We build pallet conveyors and machine our own air cylinders. We need a stopper cylinder with a roller lever: it rises into a pallet's path, stops the pallet softly, then sinks to let it go.

1. Volume is 1,500 a year. Cost to make: 280 euros at most, with no more than 40,000 euros of tooling.
2. It must stop 500 kg at 20 m/min and 800 kg at 12 m/min, with the conveyor still driving at a friction of 0.1. A skewed pallet may strike one side first.
3. The braking must be adjustable from above the frame.
4. Stroke is 40 mm, at up to 300 mm/s. At 0.5 MPa it must rise with 2,000 N, to break through packed dirt, and sink while 800 kg leans on it.
5. Air is filtered but not oiled, 1.0 MPa at most. Proof pressure is 1.5 MPa.
6. It stands on a frame plate, held from above by four M12 screws on a 110 mm square. We cut the plate's opening to suit.
7. Seen from above, it must stay within a 170 mm square centred on those screws. It may hang 150 mm below the plate and weigh 8 kg.
8. The pallet's stop face is painted steel, 60 mm wide, from 140 to 180 mm above the plate. The lowered unit must pass under it, even with its lever pushed back. The paint must not be marked.
9. Two R 1/4 air fittings enter one side, 24 mm apart. Pallets may come from any of the four sides relative to them.
10. Our 4 mm round magnetic switches must sense both ends of the stroke.
11. The hall is dry and dusty, 5 to 60 °C. Whatever brakes the pallet must be replaceable without unbolting the unit or opening its air side.
12. We cannot fill or test hydraulic parts, and we buy our castings and extrusions.

The designer's answer:

## What a pallet brings to the rollers

At 20 m/min, 500 kg carries ½ × 500 × 0.333² = 28 J. The conveyor keeps pushing with 490 N over about 20 mm of braking, which adds 10 J. That makes 38 J. The 800 kg pallet brings 16 + 16 = 32 J, then leans with about 800 N.

I plan for a 50 J absorber with 15 mm of stroke and a peak force of 4.31 kN. Through the lever that peak becomes about 3,000 N at the rollers. This force, high on a raised rod, sizes most of the unit.

## Choices that set the layout

| Question | Chosen | Alternative | Why it loses |
|---|---|---|---|
| Bore | 80 mm: 2,513 N up at 0.5 MPa | 63 mm | 1,559 N, short of 2,000 N |
| Absorber's place | upright in a hollow 50 mm rod | lying behind the rollers | needs a bracket as high as the rollers and about 100 mm long, out in the dust |
| Absorber's source | bought, sealed cartridge | oil chamber built into the rod | the shop cannot fill or test it |
| Keeping the head straight | round guide rod in a fork | flats on the piston rod | needs a shaped bush and seal |
| Air to the lower chamber | passage inside the tube's profile | outside pipe | extra joints, and exposed |

## A lever that fits under the pallet

The pivot sits 35 mm ahead of the rod's axis, and the lever's tail works on that axis. The rollers are 55.6 mm from the pivot. The lever leans 31° at rest and swings 22°, so the rollers move 55.6 × (sin 31° − sin 9°) = 19.9 mm.

The plunger moves 13.6 mm, good for 50 × 13.6/15 = 45 J. The lever lands on a bridge in its holder 0.9 mm before the cartridge bottoms, so the cartridge is never the end stop.

Raised, the rollers meet the pallet 152 to 159 mm above the plate. Lowered with the lever pushed back, their tops are at 132 mm, 8 mm under the pallet.

Under the tail, a lobe of 12 mm radius bears on the plunger's flat top. Contact stays within 2.3 mm of the plunger's axis, so only friction pushes it sideways. Contact pressure is 0.418 × √(4,310 × 206,000 / (10.4 × 12)) ≈ 1,100 MPa, so the lobe is hardened and ground.

The pivot carries √(4.31² + 3.0²) = 5.25 kN. If one roller takes the blow, one bush may carry it all: 5,250 / (12 × 7.5) = 58 MPa, against a rating of 140.

## Side load on a raised rod

The rollers end up 149 mm above the top of the rod bush. At that edge the hollow rod sees 3,000 × 149 = 447 N m, or about 40 MPa.

The bush is 42 mm long, and a wear ring on the piston helps it. I estimate 200 MPa on the bush's top edge, against about 300 for the bronze. That edge has yet to be tested.

Sinking under 800 N of lean puts about 800 × 149/60 = 2.0 kN on the wear ring and 2.8 kN on the bush. Greased drag is an estimated 650 N, against 1,531 N of downward force. Run dry, it would reach about 1,550 N and the head could stick. Grease is therefore part of the design; its renewal interval has to be set by an endurance test before release.

## Two joints that must stay shut

The holder screws onto the rod by M36 × 1.5. A stop loads that joint with 3,000 × 88 = 265 N m plus 4.3 kN of pull, which needs about 32 kN of preload. Tightening to 300 N m should give 42 kN. A key socket below the absorber's pocket holds the rod, so its running face stays untouched.

A blow on one roller twists the head by 3,000 × 17.5 = 52.5 N m. At 42.5 mm from the axis the guide rod takes about 1,250 N. Its 25 mm foot needs about 16.5 kN to stay seated; 55 N m should give 23 kN. Both preloads assume a friction, so they have to be measured. The fork's slot ends just over 1 mm clear of the guide rod, so the bush takes the pallet's thrust.

The cover has four guide rod seats. Moving the rod to another seat turns the head in steps of 90°. The three unused holes would collect dust; they need screw plugs, which aren't in the model yet.

## Air in through one edge

Both Rc 1/4 ports lie in the flange's front edge and feed two 5 mm passages in the tube's rib. Slanted 4 mm holes, drilled from the open ends of the bore, join them to the chambers. No cross hole breaks the tube's sides; two plugs close the passages underneath. At 300 mm/s the piston takes 5,027 × 300 = 1.5 L/s of compressed air.

Rubber pads end the stroke. A ring magnet on the piston works the switches through the aluminium tube.

## Pieces at 1,500 a year

| Piece | Material | Process and what it asks |
|---|---|---|
| Tube | 6063-T6 | extruded, so passages, bolt holes and switch grooves run its full length; honed, hard anodised |
| Rod cover | A356 | gravity die cast, T6, machined; the thick flange suits it and its die costs less than a pressure die |
| Bottom plate, piston, magnet spacer | 6061-T6 | turned |
| Rod bush | phosphor bronze | turned, pressed in |
| Piston rod | C45 | turned, broached, ground, chromed |
| Guide rod | 42CrMo4 | turned with its foot, ground, chromed |
| Lever holder | 42CrMo4 | investment cast; only working faces are machined |
| Lever | C45 | investment cast with its slot; lobe hardened and ground |
| Lever pin, roller pin | C45 | turned, hardened, ground without centres |
| Rollers | acetal | turned |
| Cushion pads | nitrile | die cut |
| Lever spring | spring steel | coiled |

The cost aim decides the extrusion and the two investment castings. Milling those shapes from solid would take far more machine time. Cartridge, seals, magnet, wear ring, lever bushes, rings and screws are bought. There are no cables; valve and throttles stay on the conveyor.

## Assembly and changing the cartridge

Rod and holder are joined first and stay together when seals are changed. The rod goes down through the cover; spacer, piston and nut follow from below. This group drops into the tube and four M10 bolts hold it from below. The bottom plate follows, behind one retaining ring. Cartridge, lever and rollers go on last.

To change the cartridge, take out the lever pin and lever, loosen two M4 screws and lift it out. The air side stays closed.

## Check against the brief

| Need | Verdict |
|---|---|
| 1 Cost and tooling | not costed; extrusion, castings and bought cartridge serve it, but quotes and machine time must be added up before release |
| 2 Stopping | energy met, 38 of 45 J; peak force, bush edge and skewed blows to be tested |
| 3 Adjustment | met: a dial beside a scale of five marks, locked by one screw |
| 4 Stroke, rising force | stroke met: 40 mm; 2,513 − 2,000 N leaves 513 N for drag and the head's weight, drag to be measured |
| 4 Speed; sinking under load | to be tested; sinking depends on grease |
| 5 Air, proof | tube wall sees only 1.5 × 80 / (2 × 8.8) = 6.8 MPa; the whole unit's proof and leakage to be tested |
| 6 Mounting | met: four 13 mm holes on a 110 mm square, open from above |
| 7 Room, mass | met: reaches 76 of 85 mm from the axis, hangs 130 mm, weighs 6.8 to 7 kg |
| 8 Pallet height and width | met: 8 mm clear below; 45 mm over the rollers, 54 mm over their pin |
| 8 Paint | to be tested with the changed rollers |
| 9 Ports, four directions | met: two Rc 1/4, 24 mm apart; head turns in 90° steps |
| 10 Switches | grooves and magnet fitted; switching to be tested |
| 11 Temperature, dust | to be tested on the cartridge; the split wear ring has room to grow; a lip wipes the rod, but fork and plunger need a dust test |
| 11 Replacement in place | met, with the lever off |
| 12 No hydraulic work | met: the cartridge comes filled and sealed |

The rollers stay open. Acetal is there to spare the paint, but the contact pressure peaks near 120 MPa with both rollers struck and near 170 MPa with one. Flats may form, so the rollers must get wider or take a softer tyre, with the pressure worked out anew. Each is held by one ring.

design.py (build123d, millimetres) builds the pieces and their assembly, and ends with product, the parts list, where each made piece names the folder of its shop programs. Its other words: bodies: what moves as one, the first standing still; joins: how the copies of a body hold; joints: a tree, each at 0 in the pose drawn; holds_by: the pair that keeps a setting, or hand, or load; flexible: thin and springy; stops: copies that meet at the end of a range; followers: pushed along until they touch; springs: their two ends; order: each copy with the way it comes from, and how far; show: about six seconds of the product at work; stands: false if it is held, hung or bolted down; mounted: what a wall, door or bench holds; part_of: the larger machine; carries: the load of its use; yearly: how many are made in a year; spec: the ratings, loads, sizes and flows of such a product; drives: what moves each axis; tools: tool points with their payload. Part 1 of 2:

FILE: design.py
"""Roller-lever stopper cylinder: 80 bore, 40 stroke, double acting, with an adjustable oil shock absorber in its rod."""
from math import cos, hypot, radians, sin, sqrt, tan

from build123d import *


# Cylinder and fits
BORE = 80
STROKE = 40
ROD_D = 50
RUN_FIT = 0.04  # off a shaft that runs or slides
SLIP_FIT = 0.1  # off a spigot that only locates
PRESS_FIT = 0.04  # onto a shaft that is pressed in
END_PLAY = 0.1
EDGE = 0.5
SMALL_EDGE = 0.3
LEAD_L = 2  # lead-in for seals
LEAD_R = LEAD_L * tan(radians(20))
DRILL_POINT = 140

# Threads: major diameter, pitch, tap drill
M4 = (4, 0.7, 3.3)
M6 = (6, 1, 5)
M10 = (10, 1.5, 8.5)
M12_FINE = (12, 1.5, 10.5)
M16_FINE = (16, 1.5, 14.5)
M36_FINE = (36, 1.5, 34.5)
RC_1_8 = (9.728, 0.907, 8.6)  # ISO 7-1 Rc 1/8, drawn without its taper
RC_1_4 = (13.157, 1.337, 11.5)  # ISO 7-1 Rc 1/4, drawn without its taper
RELIEF_W, RELIEF_DEPTH = 3, 1.1

# Tube
TUBE_W, TUBE_H, TUBE_BEVEL = 98, 130, 5
BORE_ALLOWANCE = 0.05  # hard anodising closes the bore into 80 H9, for the piston seal and the wear ring
RIB_W, RIB_H, RIB_BEVEL = 56, 11, 3
PROFILE_R = 0.5
SWITCH_D, SWITCH_MOUTH, SWITCH_SUNK, SWITCH_PITCH = 4.3, 3, 3, 44  # C-slots for 4 mm round switches
BOLT_PITCH, BOLT_L, BOLT_HOLE_D = 77, 130, 11
BOLT_SEAT_D, BOLT_SEAT_H, BOLT_WASHER_T = 17.5, 17.5, 2.5
PASSAGE_D, PASSAGE_Y = 5, -51
PASSAGE_SEAT_D, PASSAGE_SEAT_H = 9, 1.15
PLUG_L, PLUG_TAP, PLUG_DRILL = 7, 9, 12
CROSS_D, CROSS_SLANT = 4, 35  # drilled from the open ends of the bore, steeply enough for the chuck to pass the far rim
PLATE_SEAT_D, PLATE_SEAT_H = 85, 13
BIG_GROOVE_D, BIG_GROOVE_W, BIG_GROOVE_Z, BIG_RING_T = 88.5, 3.15, 5.5, 3  # DIN 472 for 85
LABEL_Z, LABEL_H, LABEL_L, LABEL_T = 52, 25, 16, 0.1

# Rod cover
FLANGE_W, FLANGE_T, FLANGE_R, FLANGE_EDGE_R = 138, 24, 10, 1.5
MOUNT_PITCH, MOUNT_D, MOUNT_SEAT_D, MOUNT_SEAT_H = 110, 13, 20, 6  # for ISO 4762 M12
PORT_PITCH, PORT_TAP, PORT_DRILL = 24, 12, 21
GUIDE_OFFSET = 42.5  # four seats: the head can be set in steps of 90 degrees
GUIDE_TAP, GUIDE_DRILL = 20, 22.5
BOLT_TAP, BOLT_DRILL = 17.5, 20
SPIGOT_BEVEL, SPIGOT_GROOVE_Z = 3, 8
END_GROOVE_D, END_GROOVE_W = 75, 4.1  # JIS B 2406 for a G75 ring
BUSH_D, BUSH_L = 56, 42
BUSH_PRESS, BUSH_BORE = 0.08, 50.05  # pressing closes the bore to 50
ROD_HOLE_D = 50.6
ROD_SEAL_D, ROD_SEAL_H, ROD_SEAL_Z, ROD_SEAL_GROOVE_W = 60, 7, 14, 7.5
WIPER_MOUTH_D, WIPER_H = 55, 3  # the wiping lip stands free in this mouth and ends above the flange

# Bottom plate, pads and piston
PLATE_H, PLATE_GROOVE_Z, PLATE_NECK_D, PLATE_NECK_H = 17.5, 7, 76, 4
CUP_D, CUP_H = 46, 14
PAD_D, PAD_T, PAD_GAP, PAD_SEAT_D, PAD_SEAT_H = 70, 4, 6, 70.5, 2
PISTON_D, PISTON_H = 79.4, 22
PISTON_SEAL_D, PISTON_SEAL_Z, PISTON_SEAL_W = 70, 2.5, 4.5
WEAR_D, WEAR_Z, WEAR_W = 76, 9, 6
MAGNET_D, MAGNET_BORE, MAGNET_H = 78, 60, 5
NUT_SEAT_D, NUT_SEAT_H, NUT_WASHER_T = 42, 12, 3
STUD_SEAL_D, STUD_SEAL_H = 23.2, 2.7
SPACER_H = 6

# Piston rod and guide rod
STUD_D, STUD_SHANK_L, STUD_L = 20, 13.5, 39.5
NOSE_L = 15
POCKET_DRILL_D, POCKET_CLEAR = 25, 1
ROD_KEY, ROD_KEY_H, ROD_KEY_DRILL_D, ROD_KEY_DRILL_H = 19, 20, 19.5, 25  # for an ISO 2936 hexagon key, under the pocket
SET_SCREW_L, LOCK_SCREW_L = 10, 12
BRASS_TIP, DOG_POINT = (4, 1.5), (2.5, 2)  # diameter and length
GUIDE_D, GUIDE_L, GUIDE_STUD_L, GUIDE_NECK_W = 16, 60, 17.5, 2.5
GUIDE_FOOT_D, GUIDE_FOOT_H, GUIDE_ROOT_R = 25, 3.5, 2
GUIDE_KEY, GUIDE_KEY_H, GUIDE_KEY_DRILL_D, GUIDE_KEY_DRILL_H = 8, 8, 8.2, 11  # for an ISO 2936 hexagon key

# Lever holder: heights from its underside
HOLDER_GAP = 5
HOLDER_LEFT, HOLDER_RIGHT, HOLDER_BASE_H, HOLDER_H = -30, 25, 19, 65
HOLDER_R = 30
HOLDER_EDGE_R = 1
PIVOT_Y, PIVOT_H, CHEEK_R, CHEEK_GAP = -35, 35.5, 13, 24.5
CHEEK_LEFT, CHEEK_RIGHT = -26.5, 19.5
STEP_H, STEP_R = 48.5, 2
LIP_W, LIP_H, NOTCH_H = 2, 62, 60
DECK_H = 22.5
SKIRT_D, SKIRT_H, PILOT_H = 56, 3, 5  # the pilot's depth counts from the skirt's face
DIAL_SEAT_D = 37
BRIDGE_W, LUG_X, LUG_T, LUG_W, LUG_H = 5.5, -27.5, 8, 12, 30
CAST_STOCK, ROOT_R = 0.5, 0.7
FORK_W, FORK_Y, FORK_H, FORK_R, FORK_PLAY, FORK_LEAD = 32, 50, 13, 3, 0.2, 1
FORK_RELIEF = 1  # the slot's end stays off the guide rod, so the rod bush takes the pallet's thrust
RING_SEAT_D = 20
HOLDER_SCREW_H, LOCK_SCREW_H = 10.5, 25
TICKS, TICK_STEP, TICK_FROM, TICK_L, TICK_W, TICK_DEPTH = 5, 30, 21, 6, 1, 0.4

# Lever, pins and rollers
LEVER_L, LEVER_LEAN, LEVER_W, LEVER_SLOT, LEVER_EDGE_R = 55.6, 31, 24, 8, 0.8
SWING = 22
LOBE_R, LOBE_RELIEF = 12, 5  # the tail's round lobe bears squarely, along a line, on the plunger's flat top
HUB_R, BOSS_R = 10.5, 10
BELLY, BACK_SLOPE, TAIL_Y, TAIL_R, NECK_R = 11, 20, 49, 3, 20
BELLY_Y, ARCH_Y, ARCH_R = 19.5, 23, 5.5  # the underside steps up from the belly to the tail
HEEL_Y, HEEL_H, HEEL_W = 10, 13, 22
WEB_NOSE_Y, WEB_NOSE_Z, WEB_NOSE_R, WEB_SLOPE = -22, 30, 2, 25
POCKET_R = 35
LEVER_BUSH_D, LEVER_BUSH_BORE = 14, 12.08  # ISO 3547 wrapped bush; pressing closes the bore to 12.03, on a plated pin of 11.97
PIVOT_D, PIVOT_L, PIVOT_GROOVE_D = 12, 60, 11.5  # DIN 471 for 12
STUB_D, STUB_L, STUB_GROOVE_D, STUB_GROOVE_W, STUB_GROOVES = 8, 8, 7.4, 1, (1.5, 4.5)
AXLE_D, AXLE_L, AXLE_GROOVE_D = 10, 54, 9.6  # DIN 471 for 10
RING_T, RING_GROOVE_W = 1, 1.1
ROLLER_D, ROLLER_W, ROLLER_BORE, ROLLER_EDGE_R, ROLLER_SPAN = 25, 10, 10.05, 1, 45
ROLLER_WASHER_D, ROLLER_WASHER_T = 18, 1
WIRE_D, COIL_R, COIL_PITCH, COILS = 1.4, 8.3, 1.45, 4
LOWER_LEG, UPPER_LEG, LEG_HOLE_D, PRELOAD_ANGLE = 23, 32, 2, 70  # both legs are hooked in holes

# Shock absorber: a bought cartridge, filled, sealed and tested, that is changed as a whole
CASE_D, CASE_L, COLLAR_D, COLLAR_H = 27, 88, 36, 4
KEYWAY_W, KEYWAY_DEPTH = 2.6, 1.5
CASE_NECK_D, CASE_RIM_D, CASE_RIM_H = 16, 18, 1.5
DIAL_D, DIAL_H, DIAL_SETTING, MARK_FROM, MARK_L = 30, 6, 60, 10, 4
FLUTES, FLUTE_D = 36, 1
PEG_D, PEG_H, PEG_R = 3, 2, 12  # the dial's end stops
PLUNGER_D, PLUNGER_L, LAND_D, LAND_H = 12, 70, 16, 8
PLUNGER_STROKE, PLUNGER_UP = 15, 0.5  # the resting lever holds the plunger a little down

# Heights over the floor, rod retracted
PLATE_Z = BIG_GROOVE_Z + BIG_RING_T
LOWER_PAD_Z = PLATE_Z + PLATE_H - PAD_SEAT_H
PISTON_Z = LOWER_PAD_Z + PAD_T
SPACER_Z = PISTON_Z + PISTON_H
ROD_Z = SPACER_Z + SPACER_H - PAD_SEAT_H
SPIGOT_Z = ROD_Z + PAD_T + STROKE
FLANGE_TOP = TUBE_H + FLANGE_T
HOLDER_Z = FLANGE_TOP + HOLDER_GAP
PIVOT_Z = HOLDER_Z + PIVOT_H
NOSE_Z = HOLDER_Z - SKIRT_H + PILOT_H
CASE_Z = NOSE_Z + NOSE_L
DIAL_Z = CASE_Z + COLLAR_H

# Sizes and places that follow
TUBE_BORE = BORE + BORE_ALLOWANCE
SPIGOT_L = TUBE_H - SPIGOT_Z
PLATE_RIM_H = PLATE_SEAT_H - PLATE_Z - 2 * END_PLAY  # the circlip snaps in behind the anodised plate
MAGNET_SEAT_H = MAGNET_H + 2 * END_PLAY  # the nut does not clamp the magnet
ROD_L = NOSE_Z - ROD_Z
POCKET_L = CASE_L + POCKET_CLEAR
DIAL_SEAT_H = CASE_Z - HOLDER_Z - EDGE  # the absorber's collar bears on the rod's nose, clear of this floor
CASE_SCREW_H = CASE_Z - HOLDER_Z + COLLAR_H / 2
FORK_END_Y = GUIDE_OFFSET - FORK_RELIEF
HOLDER_FRONT, SHOULDER_H = PIVOT_Y - CHEEK_R, HOLDER_H - CHEEK_R
BRIDGE_Y, BRIDGE_H = PIVOT_Y + HEEL_Y, PIVOT_H - BELLY
ARM_Y, ARM_Z = -LEVER_L * sin(radians(LEVER_LEAN)), LEVER_L * cos(radians(LEVER_LEAN))
AXLE_Y, AXLE_Z = PIVOT_Y + ARM_Y, PIVOT_Z + ARM_Z
PIVOT_RING_X = HOLDER_RIGHT + END_PLAY
AXLE_RING_X = ROLLER_SPAN / 2 + END_PLAY + ROLLER_WASHER_T
LEG_X = COILS * COIL_PITCH / 2
LEG_HOLE_Y = -COIL_R + (LEG_HOLE_D - WIRE_D) / 2  # each leg bears on the front of its hole
LOBE_Y = -PIVOT_Y - LOBE_R * sin(radians(SWING / 2))  # from the pivot: the line of contact crosses the plunger's axis near mid swing
LOBE_Z = -PIVOT_Y * tan(radians(SWING / 2)) + LOBE_R * cos(radians(SWING / 2))
PLUNGER_Z = PIVOT_Z + LOBE_Z - LOBE_R - PLUNGER_L
PLUNGER_DOWN = PLUNGER_STROKE - PLUNGER_UP
PASSAGES = [(side * PORT_PITCH / 2, PASSAGE_Y) for side in (-1, 1)]  # left lowers the head, right raises it
DIAL_RANGE = (TICKS - 1) * TICK_STEP  # from the softest setting on the first tick to the hardest on the last
STANDING = (Align.CENTER, Align.CENTER, Align.MIN)
HANGING = (Align.CENTER, Align.CENTER, Align.MAX)


def polar(radius, angle, about=(0, 0)):
    return about[0] + radius * cos(radians(angle)), about[1] + radius * sin(radians(angle))


def square(pitch):
    return [(x * pitch / 2, y * pitch / 2) for x, y in ((-1, -1), (1, -1), (1, 1), (-1, 1))]


def half_section(*points):
    """A face through (radius, z) points, to revolve about z."""
    with BuildSketch(Plane.XZ) as section:
        with BuildLine():
            Polyline(*points, close=True)
        make_face()
    return section.sketch


def band(inner_d, outer_d, z, width):
    """The half section of a ring or groove that starts at z."""
    return half_section((inner_d / 2, z), (outer_d / 2, z), (outer_d / 2, z + width), (inner_d / 2, z + width))


def stepped_hole(*steps, lead=EDGE, point=False):
    """A hole from z = 0 down through (diameter, depth) steps, with a lead-in, and a flat floor or a drill's point."""
    points, top = [(0, 0), (steps[0][0] / 2 + lead, 0)], lead
    for d, depth in steps:
        points += [(d / 2, -top)] * bool(top) + [(d / 2, -depth)]
        top = depth
    tip = point * steps[-1][0] / 2 / tan(radians(DRILL_POINT / 2))
    with BuildPart() as hole:
        revolve(half_section(*points, (0, -top - tip)), Axis.Z)
    return hole.part


def hex_socket(key, depth):
    """The room for a hexagon key, from z = 0 down."""
    with BuildPart() as socket:
        with BuildSketch():
            RegularPolygon(key / 2, 6, major_radius=False)
        extrude(amount=-depth)
    return socket.part


def rims(part, *circles):
    """The round edges about z with these (diameter, z)."""
    return [e for e in part.edges().filter_by(GeomType.CIRCLE) for d, z in circles
            if abs(2 * e.radius - d) < 1e-3 and (e.arc_center - Vector(0, 0, z)).length < 1e-3]


def cross_holes():
    """Mouth in the bore, direction and length of the two drillings that join the passages to the chambers."""
    holes = []
    for (x, y), z, way in zip(PASSAGES, (SPIGOT_Z, PLATE_Z + PLATE_H), (-1, 1)):
        out, slant = Vector(x, y).normalized(), radians(CROSS_SLANT)
        along = out * cos(slant) + Vector(0, 0, way * sin(slant))
        holes.append((out * BORE / 2 + Vector(0, 0, z), along, (Vector(x, y).length - BORE / 2) / cos(slant)))
    return holes


def tube_profile(bore):
    """The extruded section."""
    with BuildSketch() as profile:
        Rectangle(TUBE_W, TUBE_W)
        chamfer(profile.vertices(), TUBE_BEVEL)
        with Locations((0, -TUBE_W / 2)):
            Rectangle(RIB_W, 2 * RIB_H)
        chamfer(profile.vertices().group_by(Axis.Y)[0], RIB_BEVEL)
        with PolarLocations(TUBE_W / 2 - SWITCH_SUNK, 3, 0, 270), GridLocations(0, SWITCH_PITCH, 1, 2):
            Circle(SWITCH_D / 2, mode=Mode.SUBTRACT)
            Rectangle(2 * SWITCH_SUNK, SWITCH_MOUTH, align=(Align.MIN, Align.CENTER), mode=Mode.SUBTRACT)
        corners = [v for v in profile.vertices() if max(abs(v.X), abs(v.Y)) > TUBE_W / 2 - SWITCH_SUNK]
        fillet(corners, PROFILE_R)
        Circle(bore / 2, mode=Mode.SUBTRACT)
        with Locations(square(BOLT_PITCH)):
            Circle(BOLT_HOLE_D / 2, mode=Mode.SUBTRACT)
        with Locations(PASSAGES):
            Circle(PASSAGE_D / 2, mode=Mode.SUBTRACT)
    return profile.sketch


def make_tube():
    with BuildPart() as tube:
        extrude(tube_profile(TUBE_BORE), TUBE_H)
        with Locations(-Plane.XY):
            add(stepped_hole((PLATE_SEAT_D, PLATE_SEAT_H)), mode=Mode.SUBTRACT)
        revolve(band(BORE, BIG_GROOVE_D, BIG_GROOVE_Z, BIG_GROOVE_W), Axis.Z, mode=Mode.SUBTRACT)
        with Locations((0, 0, PLATE_SEAT_H), -Plane.XY.offset(TUBE_H)):
            Cone(TUBE_BORE / 2 + LEAD_R, TUBE_BORE / 2, LEAD_L, align=STANDING, mode=Mode.SUBTRACT)
        with Locations(square(BOLT_PITCH)):
            Cylinder(BOLT_SEAT_D / 2, BOLT_SEAT_H, align=STANDING, mode=Mode.SUBTRACT)
        with Locations(PASSAGES):
            with Locations(-Plane.XY):
                add(stepped_hole((RC_1_8[0], PLUG_TAP), (RC_1_8[2], PLUG_DRILL), lead=SMALL_EDGE, point=True), mode=Mode.SUBTRACT)
            with Locations((0, 0, TUBE_H)):
                Hole(PASSAGE_SEAT_D / 2, PASSAGE_SEAT_H)
        for mouth, along, length in cross_holes():
            with Locations(Plane(mouth - along * CROSS_D, z_dir=along)):
                Cylinder(CROSS_D / 2, length + CROSS_D, align=STANDING, mode=Mode.SUBTRACT)
    return tube.part


def make_rod_cover():
    spigot_d = BORE - SLIP_FIT
    with BuildPart() as cover:
        with BuildSketch():
            RectangleRounded(FLANGE_W, FLANGE_W, FLANGE_R)
        extrude(amount=FLANGE_T)
        fillet(cover.edges().group_by(Axis.Z)[-1], FLANGE_EDGE_R)
        chamfer(cover.edges().group_by(Axis.Z)[0], EDGE)
        Cylinder(spigot_d / 2, SPIGOT_L, align=HANGING)
        chamfer(rims(cover, (spigot_d, -SPIGOT_L)), SPIGOT_BEVEL)
        revolve(band(END_GROOVE_D, BORE, SPIGOT_GROOVE_Z - SPIGOT_L, END_GROOVE_W), Axis.Z, mode=Mode.SUBTRACT)
        with Locations(-Plane.XY.offset(-SPIGOT_L)):
            add(stepped_hole((BUSH_D, BUSH_L), (ROD_HOLE_D, SPIGOT_L + FLANGE_T)), mode=Mode.SUBTRACT)
        revolve(band(ROD_D, ROD_SEAL_D, ROD_SEAL_Z, ROD_SEAL_GROOVE_W), Axis.Z, mode=Mode.SUBTRACT)
        with Locations((0, 0, FLANGE_T)):
            add(stepped_hole((WIPER_MOUTH_D, WIPER_H)), mode=Mode.SUBTRACT)
            with Locations(square(MOUNT_PITCH)):
                add(stepped_hole((MOUNT_SEAT_D, MOUNT_SEAT_H), (MOUNT_D, FLANGE_T)), mode=Mode.SUBTRACT)
            with PolarLocations(GUIDE_OFFSET, 4):
                add(stepped_hole((M12_FINE[0], GUIDE_TAP), (M12_FINE[2], GUIDE_DRILL), lead=SMALL_EDGE), mode=Mode.SUBTRACT)
        with Locations(square(BOLT_PITCH)), Locations(-Plane.XY):
            add(stepped_hole((M10[0], BOLT_TAP), (M10[2], BOLT_DRILL), lead=SMALL_EDGE, point=True), mode=Mode.SUBTRACT)
        with Locations(Plane.XZ.offset(FLANGE_W / 2)), Locations([(x, FLANGE_T / 2) for x, _ in PASSAGES]):
            add(stepped_hole((RC_1_4[0], PORT_TAP), (RC_1_4[2], PORT_DRILL), lead=SMALL_EDGE, point=True), mode=Mode.SUBTRACT)
        with Locations(PASSAGES):
            Cylinder(PASSAGE_D / 2, FLANGE_T / 2, align=STANDING, mode=Mode.SUBTRACT)
    return cover.part


def make_rod_bush():
    with BuildPart() as bush:
        revolve(band(BUSH_BORE, BUSH_D + BUSH_PRESS, 0, BUSH_L), Axis.Z)
        chamfer(bush.edges().filter_by(GeomType.CIRCLE), EDGE)
    return bush.part


def make_bottom_plate():
    rim_d, body_d, neck_z = PLATE_SEAT_D - 2 * SLIP_FIT, BORE - SLIP_FIT, PLATE_H - PLATE_NECK_H
    with BuildPart() as plate:
        Cylinder(rim_d / 2, PLATE_RIM_H, align=STANDING)
        Cylinder(body_d / 2, neck_z, align=STANDING)
        Cylinder(PLATE_NECK_D / 2, PLATE_H, align=STANDING)
        chamfer(rims(plate, (rim_d, 0), (rim_d, PLATE_RIM_H), (body_d, neck_z), (PLATE_NECK_D, PLATE_H)), EDGE)
        revolve(band(END_GROOVE_D, BORE, PLATE_GROOVE_Z, END_GROOVE_W), Axis.Z, mode=Mode.SUBTRACT)
        with Locations((0, 0, PLATE_H)):
            add(stepped_hole((PAD_SEAT_D, PAD_SEAT_H), (CUP_D, CUP_H)), mode=Mode.SUBTRACT)
    return plate.part


def make_cushion_pad():
    """An open ring: the gap lets the air reach the whole piston while it lies on the pad."""
    with BuildPart() as pad:
        with BuildSketch():
            Circle(PAD_D / 2)
            Circle(ROD_HOLE_D / 2, mode=Mode.SUBTRACT)
            Rectangle(PAD_GAP, PAD_D, align=(Align.CENTER, Align.MAX), mode=Mode.SUBTRACT)
        extrude(amount=PAD_T)
    return pad.part


def make_piston():
    hub_d, rim_h = MAGNET_BORE - 2 * SLIP_FIT, PISTON_H - MAGNET_SEAT_H
    with BuildPart() as piston:
        Cylinder(PISTON_D / 2, rim_h, align=STANDING)
        Cylinder(hub_d / 2, PISTON_H, align=STANDING)
        chamfer(rims(piston, (PISTON_D, 0), (PISTON_D, rim_h), (hub_d, PISTON_H)), EDGE)
        revolve(band(PISTON_SEAL_D, BORE, PISTON_SEAL_Z, PISTON_SEAL_W), Axis.Z, mode=Mode.SUBTRACT)
        revolve(band(WEAR_D, BORE, WEAR_Z, WEAR_W), Axis.Z, mode=Mode.SUBTRACT)
        with Locations((0, 0, PISTON_H)):
            add(stepped_hole((STUD_SEAL_D, STUD_SEAL_H), (STUD_D, PISTON_H), lead=SMALL_EDGE), mode=Mode.SUBTRACT)
        with Locations(-Plane.XY):
            add(stepped_hole((NUT_SEAT_D, NUT_SEAT_H)), mode=Mode.SUBTRACT)
    return piston.part


def make_magnet_spacer():
    with BuildPart() as spacer:
        Cylinder(PISTON_D / 2, SPACER_H, align=STANDING)
        with Locations((0, 0, SPACER_H)):
            add(stepped_hole((PAD_SEAT_D, PAD_SEAT_H), (STUD_D, SPACER_H)), mode=Mode.SUBTRACT)
        chamfer(rims(spacer, (PISTON_D, SPACER_H), (STUD_D, SPACER_H - PAD_SEAT_H)), EDGE)
    return spacer.part


def make_piston_rod():
    """Origin at the shoulder that the spacer bears on; that end leads through the rod seal. A key in the socket holds the rod for both threads."""
    r, shank_d, top = (ROD_D - SLIP_FIT) / 2, STUD_D - RUN_FIT, ROD_L + NOSE_L  # the chrome brings it up to 50 f8
    with BuildPart() as rod:
        revolve(half_section((0, 0), (r - LEAD_R, 0), (r, LEAD_L), (r, ROD_L), (0, ROD_L)), Axis.Z)
        Cylinder(M36_FINE[0] / 2, top, align=STANDING)
        Cylinder(shank_d / 2, STUD_SHANK_L, align=HANGING)
        Cylinder(M16_FINE[0] / 2, STUD_L, align=HANGING)
        chamfer(rims(rod, (2 * r, ROD_L), (shank_d, -STUD_SHANK_L)), EDGE)
        chamfer(rims(rod, (M36_FINE[0], top), (M16_FINE[0], -STUD_L)), RELIEF_DEPTH)
        for d, z in ((M36_FINE[0], ROD_L), (M16_FINE[0], -STUD_SHANK_L - RELIEF_W)):
            revolve(band(d - 2 * RELIEF_DEPTH, ROD_D, z, RELIEF_W), Axis.Z, mode=Mode.SUBTRACT)
        with Locations((0, 0, top)):
            add(stepped_hole((CASE_D, POCKET_L)), mode=Mode.SUBTRACT)
            add(stepped_hole((POCKET_DRILL_D, POCKET_L), point=True), mode=Mode.SUBTRACT)
        with Locations((0, 0, top - POCKET_L)):
            add(stepped_hole((ROD_KEY_DRILL_D, ROD_KEY_DRILL_H), lead=0, point=True), mode=Mode.SUBTRACT)
            add(hex_socket(ROD_KEY, ROD_KEY_H), mode=Mode.SUBTRACT)
    return rod.part


def make_guide_rod():
    """Origin under the foot, which the stud's preload keeps seated when a pallet strikes one roller first."""
    d = GUIDE_D - SLIP_FIT
    with BuildPart() as guide:
        Cylinder(d / 2, GUIDE_L, align=STANDING)
        Cylinder(GUIDE_FOOT_D / 2, GUIDE_FOOT_H, align=STANDING)
        Cylinder(M12_FINE[0] / 2, GUIDE_STUD_L, align=HANGING)
        chamfer(rims(guide, (GUIDE_FOOT_D, GUIDE_FOOT_H), (d, GUIDE_L)), EDGE)
        chamfer(rims(guide, (M12_FINE[0], -GUIDE_STUD_L)), RELIEF_DEPTH)
        fillet(rims(guide, (d, GUIDE_FOOT_H)), GUIDE_ROOT_R)
        revolve(band(M12_FINE[0] - 2 * RELIEF_DEPTH, GUIDE_D, -GUIDE_NECK_W, GUIDE_NECK_W), Axis.Z, mode=Mode.SUBTRACT)
        with Locations((0, 0, GUIDE_L)):
            add(stepped_hole((GUIDE_KEY_DRILL_D, GUIDE_KEY_DRILL_H), lead=2 * EDGE, point=True), mode=Mode.SUBTRACT)
            add(hex_socket(GUIDE_KEY, GUIDE_KEY_H), mode=Mode.SUBTRACT)
    return guide.part


def cast_block(x0, x1, y0, y1, height, radius):
    """A cast block with round corners and a rounded top edge."""
    with BuildPart() as block:
        with BuildSketch(), Locations((x0, y0)):
            RectangleRounded(x1 - x0, y1 - y0, radius, align=Align.MIN)
        extrude(amount=height)
        fillet(block.edges().group_by(Axis.Z)[-1], HOLDER_EDGE_R)
    return block.part


def cheek(x0, x1, height, radius, rounded):
    """One upright layer of a cheek, its top corners of that radius, its edges rounded at the x given."""
    with BuildPart() as layer:
        with BuildSketch(Plane.YZ.offset(x0)), Locations((PIVOT_Y, 0)):
            Rectangle(2 * CHEEK_R, height - radius, align=(Align.CENTER, Align.MIN))
            with Locations((0, height - radius)):
                if radius < CHEEK_R:
                    SlotOverall(2 * CHEEK_R, 2 * radius)
                else:
                    Circle(radius)
        extrude(amount=x1 - x0)
        if rounded:
            fillet([e for e in layer.edges() if round(e.center().X, 3) in rounded and e.center().Z > EDGE], HOLDER_EDGE_R)
    return layer.part


def heel_room(half_width):
    """The low front of the slot, where the lever's heel swings."""
    with BuildPart() as room:
        with Locations((0, BRIDGE_Y, HOLDER_BASE_H)):
            Box(2 * half_width, 2 * CHEEK_R, HOLDER_H, align=(Align.CENTER, Align.MAX, Align.MIN))
        fillet(room.edges(), ROOT_R)
    return room.part


def holder_casting():
    inner, bridge_top = CHEEK_GAP / 2 - CAST_STOCK, BRIDGE_H + CAST_STOCK
    with BuildPart() as casting:
        with BuildSketch() as plan:
            Circle(HOLDER_R)
            with Locations((HOLDER_LEFT, HOLDER_FRONT)):
                Rectangle(HOLDER_RIGHT - HOLDER_LEFT, -HOLDER_FRONT, align=Align.MIN)
            fillet(plan.vertices().group_by(Axis.Y)[0], HOLDER_EDGE_R)
            fillet(plan.vertices().sort_by_distance((HOLDER_RIGHT, BRIDGE_Y))[0], CHEEK_R)
        extrude(amount=DECK_H)
        fillet(casting.edges().group_by(Axis.Z)[-1], HOLDER_EDGE_R)
        add(cast_block(-FORK_W / 2, FORK_W / 2, 0, FORK_Y, FORK_H, FORK_R))
        fillet([e for e in casting.edges() if e.center().Y > HOLDER_R / 2 and EDGE < e.center().Z <= FORK_H + EDGE
                and abs(hypot(e.center().X, e.center().Y) - HOLDER_R) < 0.01], ROOT_R)
        add(cast_block(LUG_X, LUG_X + LUG_T, -LUG_W / 2, LUG_W / 2, LUG_H, FORK_R))
        add(cheek(HOLDER_LEFT, HOLDER_LEFT + LIP_W, LIP_H, LIP_H - SHOULDER_H, [HOLDER_LEFT]))
        add(cheek(HOLDER_LEFT + LIP_W, CHEEK_LEFT, NOTCH_H, NOTCH_H - SHOULDER_H, []))
        add(cheek(CHEEK_LEFT, -inner, HOLDER_H, CHEEK_R, []))
        add(cheek(inner, CHEEK_RIGHT, HOLDER_H, CHEEK_R, [CHEEK_RIGHT]))
        add(cheek(CHEEK_RIGHT - STEP_R, HOLDER_RIGHT, STEP_H, STEP_R, [HOLDER_RIGHT]))
        with BuildSketch(Plane.YZ), Locations((HOLDER_FRONT, 0)):
            Rectangle(BRIDGE_Y + BRIDGE_W - HOLDER_FRONT, bridge_top, align=Align.MIN)
        extrude(amount=inner, both=True)
        add(heel_room(inner), mode=Mode.SUBTRACT)
        fillet(casting.edges().sort_by_distance((0, HOLDER_FRONT, HOLDER_BASE_H))[0], HOLDER_EDGE_R)
        deck = casting.faces().sort_by_distance((0, 0, DECK_H))[0]
        walls = casting.faces().filter_by(lambda f: f.center().Z > DECK_H + EDGE).edges()
        fillet([e for e in deck.edges() if e in walls], ROOT_R)
        fillet(casting.faces().sort_by(Axis.Z)[0].edges(), HOLDER_EDGE_R)
        Cylinder(SKIRT_D / 2, SKIRT_H, align=HANGING)
        fillet(rims(casting, (SKIRT_D, 0), (SKIRT_D, -SKIRT_H)), ROOT_R)
    return casting.part


def make_lever_holder():
    """Origin on the rod's axis, in the underside."""
    with BuildPart() as holder:
        add(holder_casting())
        with Locations((0, PIVOT_Y, BRIDGE_H)):
            Box(CHEEK_GAP, 4 * CHEEK_R, HOLDER_H, align=STANDING, mode=Mode.SUBTRACT)
        with Locations(-Plane.XY.offset(-SKIRT_H)):
            add(stepped_hole((ROD_D, PILOT_H)), mode=Mode.SUBTRACT)
        with Locations(-Plane.XY.offset(PILOT_H - SKIRT_H)):
            add(stepped_hole((M36_FINE[0], NOSE_L), lead=SMALL_EDGE), mode=Mode.SUBTRACT)
        with Locations((0, 0, DIAL_SEAT_H)):
            Cylinder(DIAL_SEAT_D / 2, BRIDGE_H, align=STANDING, mode=Mode.SUBTRACT)
        with BuildSketch():
            SlotCenterPoint((0, FORK_Y), (0, FORK_END_Y), GUIDE_D + FORK_PLAY)
        extrude(amount=FORK_H, mode=Mode.SUBTRACT)
        with BuildSketch():
            SlotCenterPoint((0, FORK_Y), (0, FORK_END_Y), GUIDE_D + FORK_PLAY + 2 * FORK_LEAD)
        extrude(amount=2 * FORK_LEAD, taper=45, mode=Mode.SUBTRACT)
        with Locations(Plane((HOLDER_LEFT, PIVOT_Y, PIVOT_H), z_dir=(-1, 0, 0))):
            add(stepped_hole((RING_SEAT_D, -HOLDER_LEFT - HOLDER_RIGHT), lead=SMALL_EDGE), mode=Mode.SUBTRACT)
        with Locations(Plane((HOLDER_RIGHT, PIVOT_Y, PIVOT_H), z_dir=(1, 0, 0))):
            add(stepped_hole((PIVOT_D, PIVOT_L)), mode=Mode.SUBTRACT)
        with Locations((0, 0, HOLDER_SCREW_H)), Locations(Plane.YZ):
            Hole(M6[0] / 2)
        with Locations((0, 0, LOCK_SCREW_H)), Locations(Plane.YZ):
            Cylinder(M4[0] / 2, 2 * HOLDER_R, align=HANGING, mode=Mode.SUBTRACT)
        with Locations((0, 0, CASE_SCREW_H)), Locations(Plane.YZ):
            Cylinder(M4[0] / 2, 2 * HOLDER_R, align=STANDING, mode=Mode.SUBTRACT)
        with Locations((-LEG_X, PIVOT_Y + LEG_HOLE_Y)):
            Hole(LEG_HOLE_D / 2)
        with BuildSketch(Plane.XY.offset(DECK_H)), PolarLocations(TICK_FROM + TICK_L / 2, TICKS, 0, TICKS * TICK_STEP):
            SlotOverall(TICK_L, TICK_W)
        extrude(amount=-TICK_DEPTH, mode=Mode.SUBTRACT)
    return holder.part


def belly_z(y):
    """Height of the lever's belly, which lies level on the holder's bridge at the end of the swing."""
    return y * tan(radians(SWING)) - BELLY / cos(radians(SWING))


def tail_corners(stock=0):
    """Belly, arch, lobe and tip of the tail's underside; both flanks of the lobe clear the plunger's top through the whole swing."""
    y, z = polar(LOBE_R / cos(radians(SWING / 2 + LOBE_RELIEF)), 270 + SWING / 2, (LOBE_Y, LOBE_Z - stock))
    belly_y, arch_y = BELLY_Y + stock, ARCH_Y + stock
    arch_z, tip_z = z + (y - arch_y) * tan(radians(LOBE_RELIEF)), z + (TAIL_Y - y) * tan(radians(SWING + LOBE_RELIEF))
    return (belly_y, belly_z(belly_y)), (arch_y, arch_z), (y, z), (TAIL_Y, tip_z)


def tail_room():
    """What is milled from under the tail, seen along the pins."""
    belly, arch, lobe, tail = tail_corners()
    with BuildSketch(Plane.YZ) as room:
        Polygon(belly, (TAIL_Y, belly[1]), tail, lobe, arch, align=None)
        fillet(room.vertices().sort_by_distance(arch)[0], ARCH_R)
        fillet(room.vertices().sort_by_distance(lobe)[0], LOBE_R)
    return room.sketch


def lever_web():
    """What stays between the two ribs, seen along the pins; it runs on past the tail."""
    nose, pocket = (WEB_NOSE_Y, WEB_NOSE_Z), (WEB_NOSE_Y, WEB_NOSE_Z - WEB_NOSE_R - POCKET_R)
    top, chin, foot = polar(WEB_NOSE_R, 90 + WEB_SLOPE, nose), polar(WEB_NOSE_R, 270, nose), polar(POCKET_R, 0, pocket)
    far = polar(2 * LEVER_L, WEB_SLOPE, top)
    with BuildSketch(Plane.YZ) as web:
        with BuildLine():
            ThreePointArc(top, polar(WEB_NOSE_R, 180, nose), chin)
            ThreePointArc(chin, polar(POCKET_R, 45, pocket), foot)
            Polyline(foot, (foot[0], -LEVER_L), (far[0], -LEVER_L), far, top)
        make_face()
    return web.sketch


def lever_slot():
    """The room between the ribs."""
    with BuildPart() as slot:
        Box(LEVER_SLOT, 3 * LEVER_L, 3 * LEVER_L)
        extrude(lever_web(), LEVER_SLOT, both=True, mode=Mode.SUBTRACT)
        fillet(slot.edges().filter_by(GeomType.CIRCLE), LEVER_EDGE_R)
    return slot.part


def lever_casting():
    boss, instep = (ARM_Y, ARM_Z), (HEEL_Y, belly_z(HEEL_Y))
    belly, arch, lobe, tail = tail_corners(CAST_STOCK)
    back_l = (Vector(tail).dot(Vector(polar(1, LEVER_LEAN))) - BOSS_R) / cos(radians(LEVER_LEAN + BACK_SLOPE))
    neck = polar(back_l, 180 - BACK_SLOPE, tail)
    with BuildPart() as casting:
        with BuildSketch(Plane.YZ) as side:
            Polygon((0, 0), instep, belly, arch, lobe, tail, neck, polar(BOSS_R, LEVER_LEAN, boss),
                    polar(BOSS_R, 180 + LEVER_LEAN, boss), polar(BOSS_R, 180 + LEVER_LEAN), align=None)
            for corner, radius in ((belly, TAIL_R), (arch, ARCH_R), (lobe, LOBE_R), (tail, TAIL_R), (neck, NECK_R)):
                fillet(side.vertices().sort_by_distance(corner)[0], radius)
            Polygon((0, 0), polar(HUB_R, 270 + SWING), instep, align=None)
            Circle(HUB_R)
            with Locations(boss):
                Circle(BOSS_R)
        extrude(amount=LEVER_W / 2, both=True)
        fillet(casting.edges().filter_by(Axis.X, reverse=True), LEVER_EDGE_R)
        with BuildSketch(Plane.YZ) as heel:
            Polygon((0, 0), polar(BOSS_R, 270 - SWING), (HEEL_Y, -HEEL_H), instep, (BELLY_Y - TAIL_R, belly_z(BELLY_Y - TAIL_R)), align=None)
            fillet(heel.vertices().sort_by_distance(instep)[0], LEVER_EDGE_R)
        extrude(amount=HEEL_W / 2, both=True)
        add(lever_slot(), mode=Mode.SUBTRACT)
    return casting.part


def make_lever():
    """Origin on the pivot, leaning as it rests."""
    with BuildPart() as lever:
        add(lever_casting())
        extrude(tail_room(), LEVER_W, both=True, mode=Mode.SUBTRACT)
        for side in (-1, 1):
            for d, y, z in ((LEVER_BUSH_D, 0, 0), (AXLE_D, ARM_Y, ARM_Z)):
                with Locations(Plane((side * LEVER_W / 2, y, z), z_dir=(side, 0, 0))):
                    add(stepped_hole((d, LEVER_W / 2)), mode=Mode.SUBTRACT)
        with Locations((LEG_X, LEG_HOLE_Y, HUB_R)):
            Cylinder(LEG_HOLE_D / 2, LEVER_L, align=STANDING, mode=Mode.SUBTRACT)
    return lever.part


def make_lever_pin():
    d, end = PIVOT_D - RUN_FIT, -PIVOT_L / 2 - STUB_L
    with BuildPart() as pin:
        Cylinder(d / 2, PIVOT_L)
        Cylinder(STUB_D / 2, -end, align=HANGING)
        chamfer(rims(pin, (d, PIVOT_L / 2), (d, -PIVOT_L / 2), (STUB_D, end)), EDGE)
        for z in (PIVOT_RING_X, -PIVOT_RING_X - RING_GROOVE_W):
            revolve(band(PIVOT_GROOVE_D, PIVOT_D, z, RING_GROOVE_W), Axis.Z, mode=Mode.SUBTRACT)
        for z in STUB_GROOVES:
            revolve(band(STUB_GROOVE_D, PIVOT_D, end + z, STUB_GROOVE_W), Axis.Z, mode=Mode.SUBTRACT)
    return pin.part


def make_roller_pin():
    with BuildPart() as pin:
        Cylinder((AXLE_D - RUN_FIT) / 2, AXLE_L)
        chamfer(pin.edges().filter_by(GeomType.CIRCLE), EDGE)
        for z in (AXLE_RING_X, -AXLE_RING_X - RING_GROOVE_W):
            revolve(band(AXLE_GROOVE_D, AXLE_D, z, RING_GROOVE_W), Axis.Z, mode=Mode.SUBTRACT)
    return pin.part


def make_roller():
    with BuildPart() as roller:
        Cylinder(ROLLER_D / 2, ROLLER_W, align=STANDING)
        fillet(roller.edges().filter_by(GeomType.CIRCLE), ROLLER_EDGE_R)
        Hole(ROLLER_BORE / 2)
        chamfer(rims(roller, (ROLLER_BORE, 0), (ROLLER_BORE, ROLLER_W)), SMALL_EDGE)
    return roller.part


def make_lever_spring():
    """Left-hand torsion spring with tangent legs; the pallet winds it tighter."""
    with BuildPart() as spring:
        with BuildLine() as wire:
            Helix(COIL_PITCH, COILS * COIL_PITCH, COIL_R, lefthand=True)
        with BuildSketch(Plane.XZ), Locations((COIL_R, 0)):
            Circle(WIRE_D / 2)
        sweep(path=wire.line, is_frenet=True)
        lower, upper = spring.faces().filter_by(GeomType.PLANE).sort_by(Axis.Z)
        extrude(lower, LOWER_LEG, dir=(0, 1, 0))
        extrude(upper, UPPER_LEG, dir=(0, -1, 0))
    return spring.part


# Bought parts


def make_absorber_case():
    """Origin under the collar, whose keyway clocks it to the holder's scale; oil, orifices and return spring are not drawn"""
    with BuildPart() as case:
        Cylinder((CASE_D - SLIP_FIT) / 2, CASE_L, align=HANGING)
        Cylinder(COLLAR_D / 2, COLLAR_H, align=STANDING)
        chamfer(rims(case, (CASE_D - SLIP_FIT, -CASE_L), (COLLAR_D, 0), (COLLAR_D, COLLAR_H)), EDGE)
        with Locations((0, 0, COLLAR_H + DIAL_H)):
            Cylinder((CASE_NECK_D - RUN_FIT) / 2, DIAL_H, align=HANGING)
            Cylinder((CASE_RIM_D - SLIP_FIT) / 2, CASE_RIM_H - END_PLAY, align=HANGING)
        with Locations((0, 0, PLUNGER_Z - PLUNGER_DOWN - CASE_Z)):
            Cylinder(LAND_D / 2, LAND_H + PLUNGER_STROKE, align=STANDING, mode=Mode.SUBTRACT)
            Cylinder(PLUNGER_D / 2, CASE_L, align=STANDING, mode=Mode.SUBTRACT)
        with Locations((COLLAR_D / 2, 0)):
            Box(2 * KEYWAY_DEPTH, KEYWAY_W, COLLAR_H, align=STANDING, mode=Mode.SUBTRACT)
        with BuildSketch(Plane.XY.offset(COLLAR_H)):
            with BuildLine(mode=Mode.PRIVATE):
                track = CenterArc((0, 0), PEG_R, 0, DIAL_RANGE)
            SlotArc(track, PEG_D + RUN_FIT)
        extrude(amount=-PEG_H - EDGE, mode=Mode.SUBTRACT)
    return case.part


def make_damping_dial():
    """The cartridge's knurled adjuster; its peg meets the ends of the collar's track at the first and the last tick."""
    with BuildPart() as dial:
        Cylinder(DIAL_D / 2, DIAL_H, align=STANDING)
        chamfer(dial.edges().filter_by(GeomType.CIRCLE), EDGE)
        with PolarLocations(DIAL_D / 2, FLUTES, 180 / FLUTES):
            Cylinder(FLUTE_D / 2, DIAL_H, align=STANDING, mode=Mode.SUBTRACT)
        with Locations((0, 0, DIAL_H)):
            CounterBoreHole(CASE_NECK_D / 2, CASE_RIM_D / 2, CASE_RIM_H)
        with Locations((PEG_R, 0)):
            Cylinder(PEG_D / 2, PEG_H, align=HANGING)
        with BuildSketch(Plane.XY.offset(DIAL_H)), Locations((MARK_FROM + MARK_L / 2, 0)):
            SlotOverall(MARK_L, TICK_W)
        extrude(amount=-TICK_DEPTH, mode=Mode.SUBTRACT)
    return dial.part


def make_plunger():
    """The cartridge's hardened and chromed rod with its piston; origin in the piston's pressure face."""
    with BuildPart() as plunger:
        Cylinder((PLUNGER_D - RUN_FIT) / 2, PLUNGER_L, align=STANDING)
        chamfer(plunger.edges().sort_by(Axis.Z)[-1], SMALL_EDGE)
        Cylinder((LAND_D - RUN_FIT) / 2, LAND_H, align=STANDING)
    return plunger.part


def make_ring(bore, d, height, gap=0):
    """A washer, bush, magnet or split band, standing on z = 0."""
    with BuildPart() as ring:
        with BuildSketch():
            Circle(d / 2)
            Circle(bore / 2, mode=Mode.SUBTRACT)
            if gap:
                Rectangle(gap, d, align=(Align.CENTER, Align.MIN), mode=Mode.SUBTRACT)
        extrude(amount=height)
    return ring.part


def make_o_ring(bore, cord):
    with BuildPart() as ring:
        Torus((bore + cord) / 2, cord / 2)
    return ring.part


def make_rod_seal():
    """A U-cup with its lips toward the air, and a wiping lip that rises from its back."""
    r0, r1, h, top, lip = ROD_D / 2, ROD_SEAL_D / 2, ROD_SEAL_H, ROD_SEAL_H + WIPER_H, 0.35
    with BuildPart() as seal:
        revolve(half_section((r0 + 0.3, 0), (r0 + 1.2, 0), ((r0 + r1) / 2, 3), (r1 - 1.2, 0), (r1 - 0.3, 0), (r1 + lip, 0.8), (r1 - 0.2, 4),
                             (r1 - 0.2, h), (r0 + 2.2, h), (r0 + 0.4, top), (r0 - lip, top), (r0 + 0.3, h), (r0 + 0.3, 4), (r0 - lip, 0.8)), Axis.Z)
    return seal.part


def make_piston_seal():
    """A double-acting seal of oval section, about its middle plane."""
    with BuildPart() as seal:
        with BuildSketch(Plane.XZ), Locations(((BORE + PISTON_SEAL_D) / 4, 0)):
            SlotOverall((BORE - PISTON_SEAL_D) / 2 + 0.7, 3.8)
        revolve(axis=Axis.Z)
    return seal.part


def make_shaft_ring(groove_d):
    """DIN 471 for 10 and 12, lugs toward +y."""
    r = groove_d / 2
    with BuildPart() as ring:
        with BuildSketch():
            with Locations((0, -0.4)):
                Circle(r + 1.4)
            with Locations((-2.1, r + 1.2), (2.1, r + 1.2)):
                RectangleRounded(3.2, 4, 1.2)
                Circle(0.75, mode=Mode.SUBTRACT)
            Circle(r, mode=Mode.SUBTRACT)
            Rectangle(1.2, groove_d, align=(Align.CENTER, Align.MIN), mode=Mode.SUBTRACT)
        extrude(amount=RING_T)
    return ring.part


def make_bore_ring():
    """DIN 472 for 85, lugs toward +y."""
    r = BIG_GROOVE_D / 2
    with BuildPart() as ring:
        with BuildSketch():
            Circle(r)
            with Locations((0, 1.6)):
                Circle(r - 5.6, mode=Mode.SUBTRACT)
            with PolarLocations(r - 4.8, 2, 74, 64):
                Circle(3.8)
                Circle(1.75, mode=Mode.SUBTRACT)
            Rectangle(16, BIG_GROOVE_D, align=(Align.CENTER, Align.MIN), mode=Mode.SUBTRACT)
        extrude(amount=BIG_RING_T)
    return ring.part


def make_cap_screw(d, length, head_d, key):
    with BuildPart() as screw:
        Cylinder(head_d / 2, d, align=STANDING)
        Cylinder(d / 2, length, align=HANGING)
        chamfer(rims(screw, (head_d, d), (d, -length)), EDGE)
        with Locations((0, 0, d)):
            add(hex_socket(key, 0.55 * d), mode=Mode.SUBTRACT)
    return screw.part


def make_set_screw(d, length, key, socket=4, tip=(0, 0)):
    """A headless socket screw or plug, hanging from z = 0; its length includes that of a plain tip."""
    tip_d, tip_l = tip
    with BuildPart() as screw:
        Cylinder(d / 2, length - tip_l, align=HANGING)
        chamfer(rims(screw, (d, tip_l - length)), EDGE)
        if tip_l:
            Cylinder(tip_d / 2, length, align=HANGING)
        add(hex_socket(key, socket), mode=Mode.SUBTRACT)
    return screw.part


def make_piston_nut():
    with BuildPart() as nut:
        with BuildSketch():
            RegularPolygon(12, 6, major_radius=False)
        extrude(amount=14.8)
        revolve(half_section((8, 0), (11.8, 0), (14, 1.5), (14, 13.3), (11.8, 14.8), (8, 14.8)), Axis.Z, mode=Mode.INTERSECT)
        revolve(half_section((8, 14.8), (11.3, 14.8), (9.6, 19.6), (8, 19.6)), Axis.Z)  # the locking collar
    return nut.part


def make_label():
    """Blank film that wraps from the left face onto the front bevel; origin on the edge between them."""
    skew = LABEL_T * sqrt(0.5)
    with BuildPart() as label:
        with BuildSketch():
            Polygon((0, 0), (0, LABEL_L), (-LABEL_T, LABEL_L), (-LABEL_T, LABEL_T - 2 * skew),
                    (TUBE_BEVEL - EDGE - skew, EDGE - TUBE_BEVEL - skew), (TUBE_BEVEL - EDGE, EDGE - TUBE_BEVEL), align=None)
        extrude(amount=LABEL_H)
    return label.part


def at(z, turn=0):
    """On the rod's axis."""
    return Location((0, 0, z), (0, 0, turn))


def across(side, x, y, z):
    """At x on the left (-1) or right (1), with the piece's z pointing outward and its y up."""
    return Location(Plane((side * x, y, z), x_dir=(0, side, 0), z_dir=(side, 0, 0)))

if __name__ == "__main__":
    SIDES = (-1, 1)
    pad, roller, bolt = make_cushion_pad(), make_roller(), make_cap_screw(M10[0], BOLT_L, 16, 8)
    bolt_washer = make_ring(10.2, 16, BOLT_WASHER_T, gap=0.5)
    plug = make_set_screw(RC_1_8[0], PLUG_L, 5)
    end_o_ring, passage_o_ring = make_o_ring(74.4, 3.1), make_o_ring(6, 1.5)
    holder_screw, case_screw = make_set_screw(M6[0], SET_SCREW_L, 3, tip=BRASS_TIP), make_set_screw(M4[0], LOCK_SCREW_L, 2, tip=DOG_POINT)
    lever_bush = make_ring(LEVER_BUSH_BORE, LEVER_BUSH_D + PRESS_FIT, LEVER_W / 2)  # the two meet inside the spring, so neither can creep out of its rib
    pivot_ring, axle_ring = make_shaft_ring(PIVOT_GROOVE_D), make_shaft_ring(AXLE_GROOVE_D)
    roller_washer = make_ring(10.2, ROLLER_WASHER_D, ROLLER_WASHER_T)
    nut_z = PISTON_Z + NUT_SEAT_H - NUT_WASHER_T
    assembly = Compound(children=[
        at(0) * make_tube(),  # Tube-1
        at(TUBE_H) * make_rod_cover(),  # Rod cover-1
        at(SPIGOT_Z) * make_rod_bush(),  # Rod bush-1
        at(TUBE_H + ROD_SEAL_Z + ROD_SEAL_GROOVE_W - ROD_SEAL_H) * make_rod_seal(),  # Rod seal-1
        at(SPIGOT_Z + SPIGOT_GROOVE_Z + END_GROOVE_W / 2) * end_o_ring,  # End O-ring-1
        at(PLATE_Z + PLATE_GROOVE_Z + END_GROOVE_W / 2) * end_o_ring,  # End O-ring-2
        *[Location((x, y, TUBE_H - PASSAGE_SEAT_H / 2)) * passage_o_ring for x, y in PASSAGES],  # Passage O-ring
        *[Location((x, y, EDGE), (180, 0, 0)) * plug for x, y in PASSAGES],  # Passage plug
        *[Location((x, y, BOLT_SEAT_H - BOLT_WASHER_T)) * bolt_washer for x, y in square(BOLT_PITCH)],  # Bolt washer
        *[Location((x, y, BOLT_SEAT_H - BOLT_WASHER_T), (180, 0, 0)) * bolt for x, y in square(BOLT_PITCH)],  # Cover bolt
        at(PLATE_Z) * make_bottom_plate(),  # Bottom plate-1
        at(BIG_GROOVE_Z) * make_bore_ring(),  # Plate circlip-1
        at(LOWER_PAD_Z) * pad,  # Cushion pad-1
        Location((0, GUIDE_OFFSET, FLANGE_TOP)) * make_guide_rod(),  # Guide rod-1
        Location((-TUBE_W / 2, TUBE_BEVEL - TUBE_W / 2, LABEL_Z)) * make_label(),  # Label-1
        at(ROD_Z) * make_piston_rod(),  # Piston rod-1
        at(ROD_Z) * pad,  # Cushion pad-2
        at(SPACER_Z) * make_magnet_spacer(),  # Magnet spacer-1
        at(SPACER_Z - MAGNET_SEAT_H) * make_ring(MAGNET_BORE, MAGNET_D, MAGNET_H),  # Magnet ring-1
        at(PISTON_Z) * make_piston(),  # Piston-1
        at(SPACER_Z - STUD_SEAL_H / 2) * make_o_ring(19.5, 2),  # Stud O-ring-1
        at(PISTON_Z + PISTON_SEAL_Z + PISTON_SEAL_W / 2) * make_piston_seal(),  # Piston seal-1
        at(PISTON_Z + WEAR_Z + END_PLAY) * make_ring(WEAR_D, BORE - RUN_FIT, WEAR_W - 2 * END_PLAY, gap=2),  # Wear ring-1
        at(nut_z) * make_ring(17, 30, NUT_WASHER_T),  # Piston washer-1
        Location((0, 0, nut_z), (180, 0, 0)) * make_piston_nut(),  # Piston nut-1
        at(HOLDER_Z) * make_lever_holder(),  # Lever holder-1
        *[across(s, M36_FINE[0] / 2 + SET_SCREW_L, 0, HOLDER_Z + HOLDER_SCREW_H) * holder_screw for s in SIDES],  # Holder set screw
        across(1, COLLAR_D / 2 - KEYWAY_DEPTH + LOCK_SCREW_L, 0, HOLDER_Z + CASE_SCREW_H) * case_screw,  # Absorber set screw-1
        across(-1, DIAL_D / 2 + LOCK_SCREW_L, 0, HOLDER_Z + LOCK_SCREW_H) * make_set_screw(M4[0], LOCK_SCREW_L, 2),  # Dial lock screw-1
        at(CASE_Z) * make_absorber_case(),  # Absorber case-1
        at(DIAL_Z, DIAL_SETTING) * make_damping_dial(),  # Damping dial-1
        at(PLUNGER_Z) * make_plunger(),  # Plunger-1
        across(1, 0, PIVOT_Y, PIVOT_Z) * make_lever_pin(),  # Lever pin-1
        *[across(s, PIVOT_RING_X, PIVOT_Y, PIVOT_Z) * Rot(0, 0, 180) * pivot_ring for s in SIDES],  # Lever circlip
        Location((0, PIVOT_Y, PIVOT_Z)) * make_lever(),  # Lever-1
        *[across(s, 0, PIVOT_Y, PIVOT_Z) * lever_bush for s in SIDES],  # Lever bush
        across(1, -LEG_X, PIVOT_Y, PIVOT_Z) * Rot(0, 0, 180) * make_lever_spring(),  # Lever spring-1
        across(1, 0, AXLE_Y, AXLE_Z) * make_roller_pin(),  # Roller pin-1
        *[across(s, ROLLER_SPAN / 2 - ROLLER_W, AXLE_Y, AXLE_Z) * roller for s in SIDES],  # Roller
        *[across(s, AXLE_RING_X - ROLLER_WASHER_T, AXLE_Y, AXLE_Z) * roller_washer for s in SIDES],  # Roller washer
        *[across(s, AXLE_RING_X, AXLE_Y, AXLE_Z) * axle_ring for s in SIDES],  # Roller circlip
    ])


def thread(size, male, z0, z1, x=0, y=0):
    return {"male": male, "d": size[0], "pitch": size[1], "from": [x, y, z0], "to": [x, y, z1]}


def copies(name, count):
    return [f"{name}-{k + 1}" for k in range(count)]


UP, DOWN, LEFT, RIGHT = [0, 0, 1], [0, 0, -1], [-1, 0, 0], [1, 0, 0]
NITRILE = {"material": "rubber NBR", "finish": "black rubber"}
CIRCLIP = {"material": "spring steel", "finish": "blackened steel", "flexible": True}
# The spare cartridge sold for 80 bore stoppers. 500 kg at 20 m/min bring it 38 J at 0.23 m/s; the 13.6 of its stroke that are used take 45 J.
ABSORBER = {"bought": "adjustable low-speed oil shock absorber cartridge D27, stroke 15, 50 J, 4.3 kN, spring return 20 to 40 N net", "material": "steel C45"}

product = {
    "name": "Roller-lever stopper cylinder 80 x 40",
    "yearly": 1500,
    "pieces": {
        "Tube": {"folder": "tube", "material": "aluminium 6063-T6", "finish": "#b8b8b8 anodised aluminium"},
        "Rod cover": {"folder": "rod_cover", "material": "aluminium A356", "finish": "#aba7a3 aluminium",
                      "threads": [thread(M12_FINE, False, FLANGE_T, FLANGE_T - GUIDE_TAP, y=GUIDE_OFFSET)]},
        "Rod bush": {"folder": "rod_bush", "material": "phosphor bronze", "finish": "bronze"},
        "Bottom plate": {"folder": "bottom_plate", "material": "aluminium 6061-T6", "finish": "aluminium"},
        "Cushion pad": {"folder": "cushion_pad", **NITRILE},
        "Piston": {"folder": "piston", "material": "aluminium 6061-T6", "finish": "aluminium"},
        "Magnet spacer": {"folder": "magnet_spacer", "material": "aluminium 6061-T6", "finish": "aluminium"},
        "Piston rod": {"folder": "piston_rod", "material": "steel C45", "finish": "chrome",
                       "threads": [thread(M36_FINE, True, ROD_L + NOSE_L, ROD_L + RELIEF_W), thread(M16_FINE, True, -STUD_L, -STUD_SHANK_L - RELIEF_W)]},
        "Guide rod": {"folder": "guide_rod", "material": "alloy steel 42CrMo4", "finish": "chrome",
                      "threads": [thread(M12_FINE, True, -GUIDE_STUD_L, -GUIDE_NECK_W)]},
        "Lever holder": {"folder": "lever_holder", "material": "alloy steel 42CrMo4", "finish": "#414336 zinc steel",
                         "threads": [thread(M36_FINE, False, PILOT_H - SKIRT_H, DIAL_SEAT_H)]},
        "Lever": {"folder": "lever", "material": "steel C45", "finish": "#a39f96 zinc steel"},
        "Lever pin": {"folder": "lever_pin", "material": "steel C45", "finish": "#928c7e nickel steel"},
        "Roller pin": {"folder": "roller_pin", "material": "steel C45", "finish": "#928c7e nickel steel"},
        "Roller": {"folder": "roller", "material": "acetal (POM)", "finish": "white plastic"},
        "Lever spring": {"folder": "lever_spring", "material": "spring steel", "finish": "#6f6a5e steel", "flexible": True},
        "Absorber case": {**ABSORBER, "finish": "blackened steel", "grams": 310},
        "Damping dial": {**ABSORBER, "finish": "blackened steel", "grams": 22},
        "Plunger": {**ABSORBER, "finish": "chrome", "grams": 68},
        "Rod seal": {"bought": "pneumatic rod lip seal with wiper 50 x 60 x 10", **NITRILE},
        "Piston seal": {"bought": "double-acting pneumatic piston seal 80 x 70 x 3.8", **NITRILE},
        "Wear ring": {"bought": "split piston guide ring 80 x 76 x 5.8", "material": "acetal (POM)", "finish": "white plastic", "flexible": True},
        "Magnet ring": {"bought": "bonded ferrite ring magnet 78 x 60 x 5", "finish": "dark grey plastic", "grams": 35},
        "End O-ring": {"bought": "ORING 74.4x3.1", **NITRILE},
        "Passage O-ring": {"bought": "ORING 6x1.5", **NITRILE},
        "Stud O-ring": {"bought": "ORING 19.5x2", **NITRILE},
        "Passage plug": {"bought": "DIN 906 R1/8 socket screw plug with thread sealant", "material": "mild steel S235", "finish": "zinc steel",
                         "threads": [thread(RC_1_8, True, 0, -PLUG_L)]},
        "Cover bolt": {"bought": "ISO4762 M10x130"},
        "Bolt washer": {"bought": "DIN 7980 M10 lock washer", "material": "spring steel", "finish": "zinc steel"},
        "Piston washer": {"bought": "ISO7089 M16"},
        "Piston nut": {"bought": "ISO10511 M16x1.5"},
        "Holder set screw": {"bought": "GN 913.5 M6x10 socket set screw with brass tip and locking patch", "material": "steel C45", "finish": "blackened steel",
                             "threads": [thread(M6, True, 0, BRASS_TIP[1] - SET_SCREW_L)]},
        "Absorber set screw": {"bought": "DIN 915 M4x12 socket set screw with dog point and locking patch", "material": "steel C45", "finish": "blackened steel",
                               "threads": [thread(M4, True, 0, DOG_POINT[1] - LOCK_SCREW_L)]},
        "Dial lock screw": {"bought": "ISO4026 M4x12 with locking patch"},
        "Plate circlip": {"bought": "DIN 472 circlip for an 85 bore", **CIRCLIP},
        "Lever circlip": {"bought": "DIN 471 circlip for a 12 shaft", **CIRCLIP},
        "Roller circlip": {"bought": "DIN 471 circlip for a 10 shaft", **CIRCLIP},
        "Roller washer": {"bought": "shim washer 10.2 x 18 x 1", "material": "steel DC01", "finish": "zinc steel"},
        "Lever bush": {"bought": "ISO 3547 wrapped dry bush 12 x 14 x 12, steel backed, PTFE in sintered bronze, 140 MPa", "material": "sintered bronze",
                       "finish": "steel"},
        "Label": {"bought": "blank self-adhesive polyester label 25 x 22", "material": "PET", "finish": "white plastic", "flexible": True},
    },
    "bodies": {
        "housing": ["Tube-1", "Rod cover-1"],
        "head": ["Piston rod-1", "Cushion pad-2", "Magnet spacer-1", "Magnet ring-1", "Piston-1", "Stud O-ring-1", "Piston seal-1", "Wear ring-1",
                 "Piston washer-1", "Piston nut-1", "Lever holder-1", *copies("Holder set screw", 2), "Absorber set screw-1",
                 "Dial lock screw-1", "Absorber case-1", "Lever pin-1", *copies("Lever circlip", 2), "Lever spring-1"],
        "lever": ["Lever-1", *copies("Lever bush", 2), "Roller pin-1", *copies("Roller washer", 2), *copies("Roller circlip", 2)],
        "left roller": ["Roller-1"],
        "right roller": ["Roller-2"],
        "adjuster": ["Damping dial-1"],
        "plunger": ["Plunger-1"],
    },
    "joins": [
        ["Rod bush-1", "Rod cover-1", "press"],
        ["Cushion pad-1", "Bottom plate-1", "glue"],
        ["Cushion pad-2", "Magnet spacer-1", "glue"],
        ["Label-1", "Tube-1", "glue"],
        ["Guide rod-1", "Rod cover-1", "glue"],  # a thread locker that the key undoes
        *[[bush, "Lever-1", "press"] for bush in copies("Lever bush", 2)],
    ],
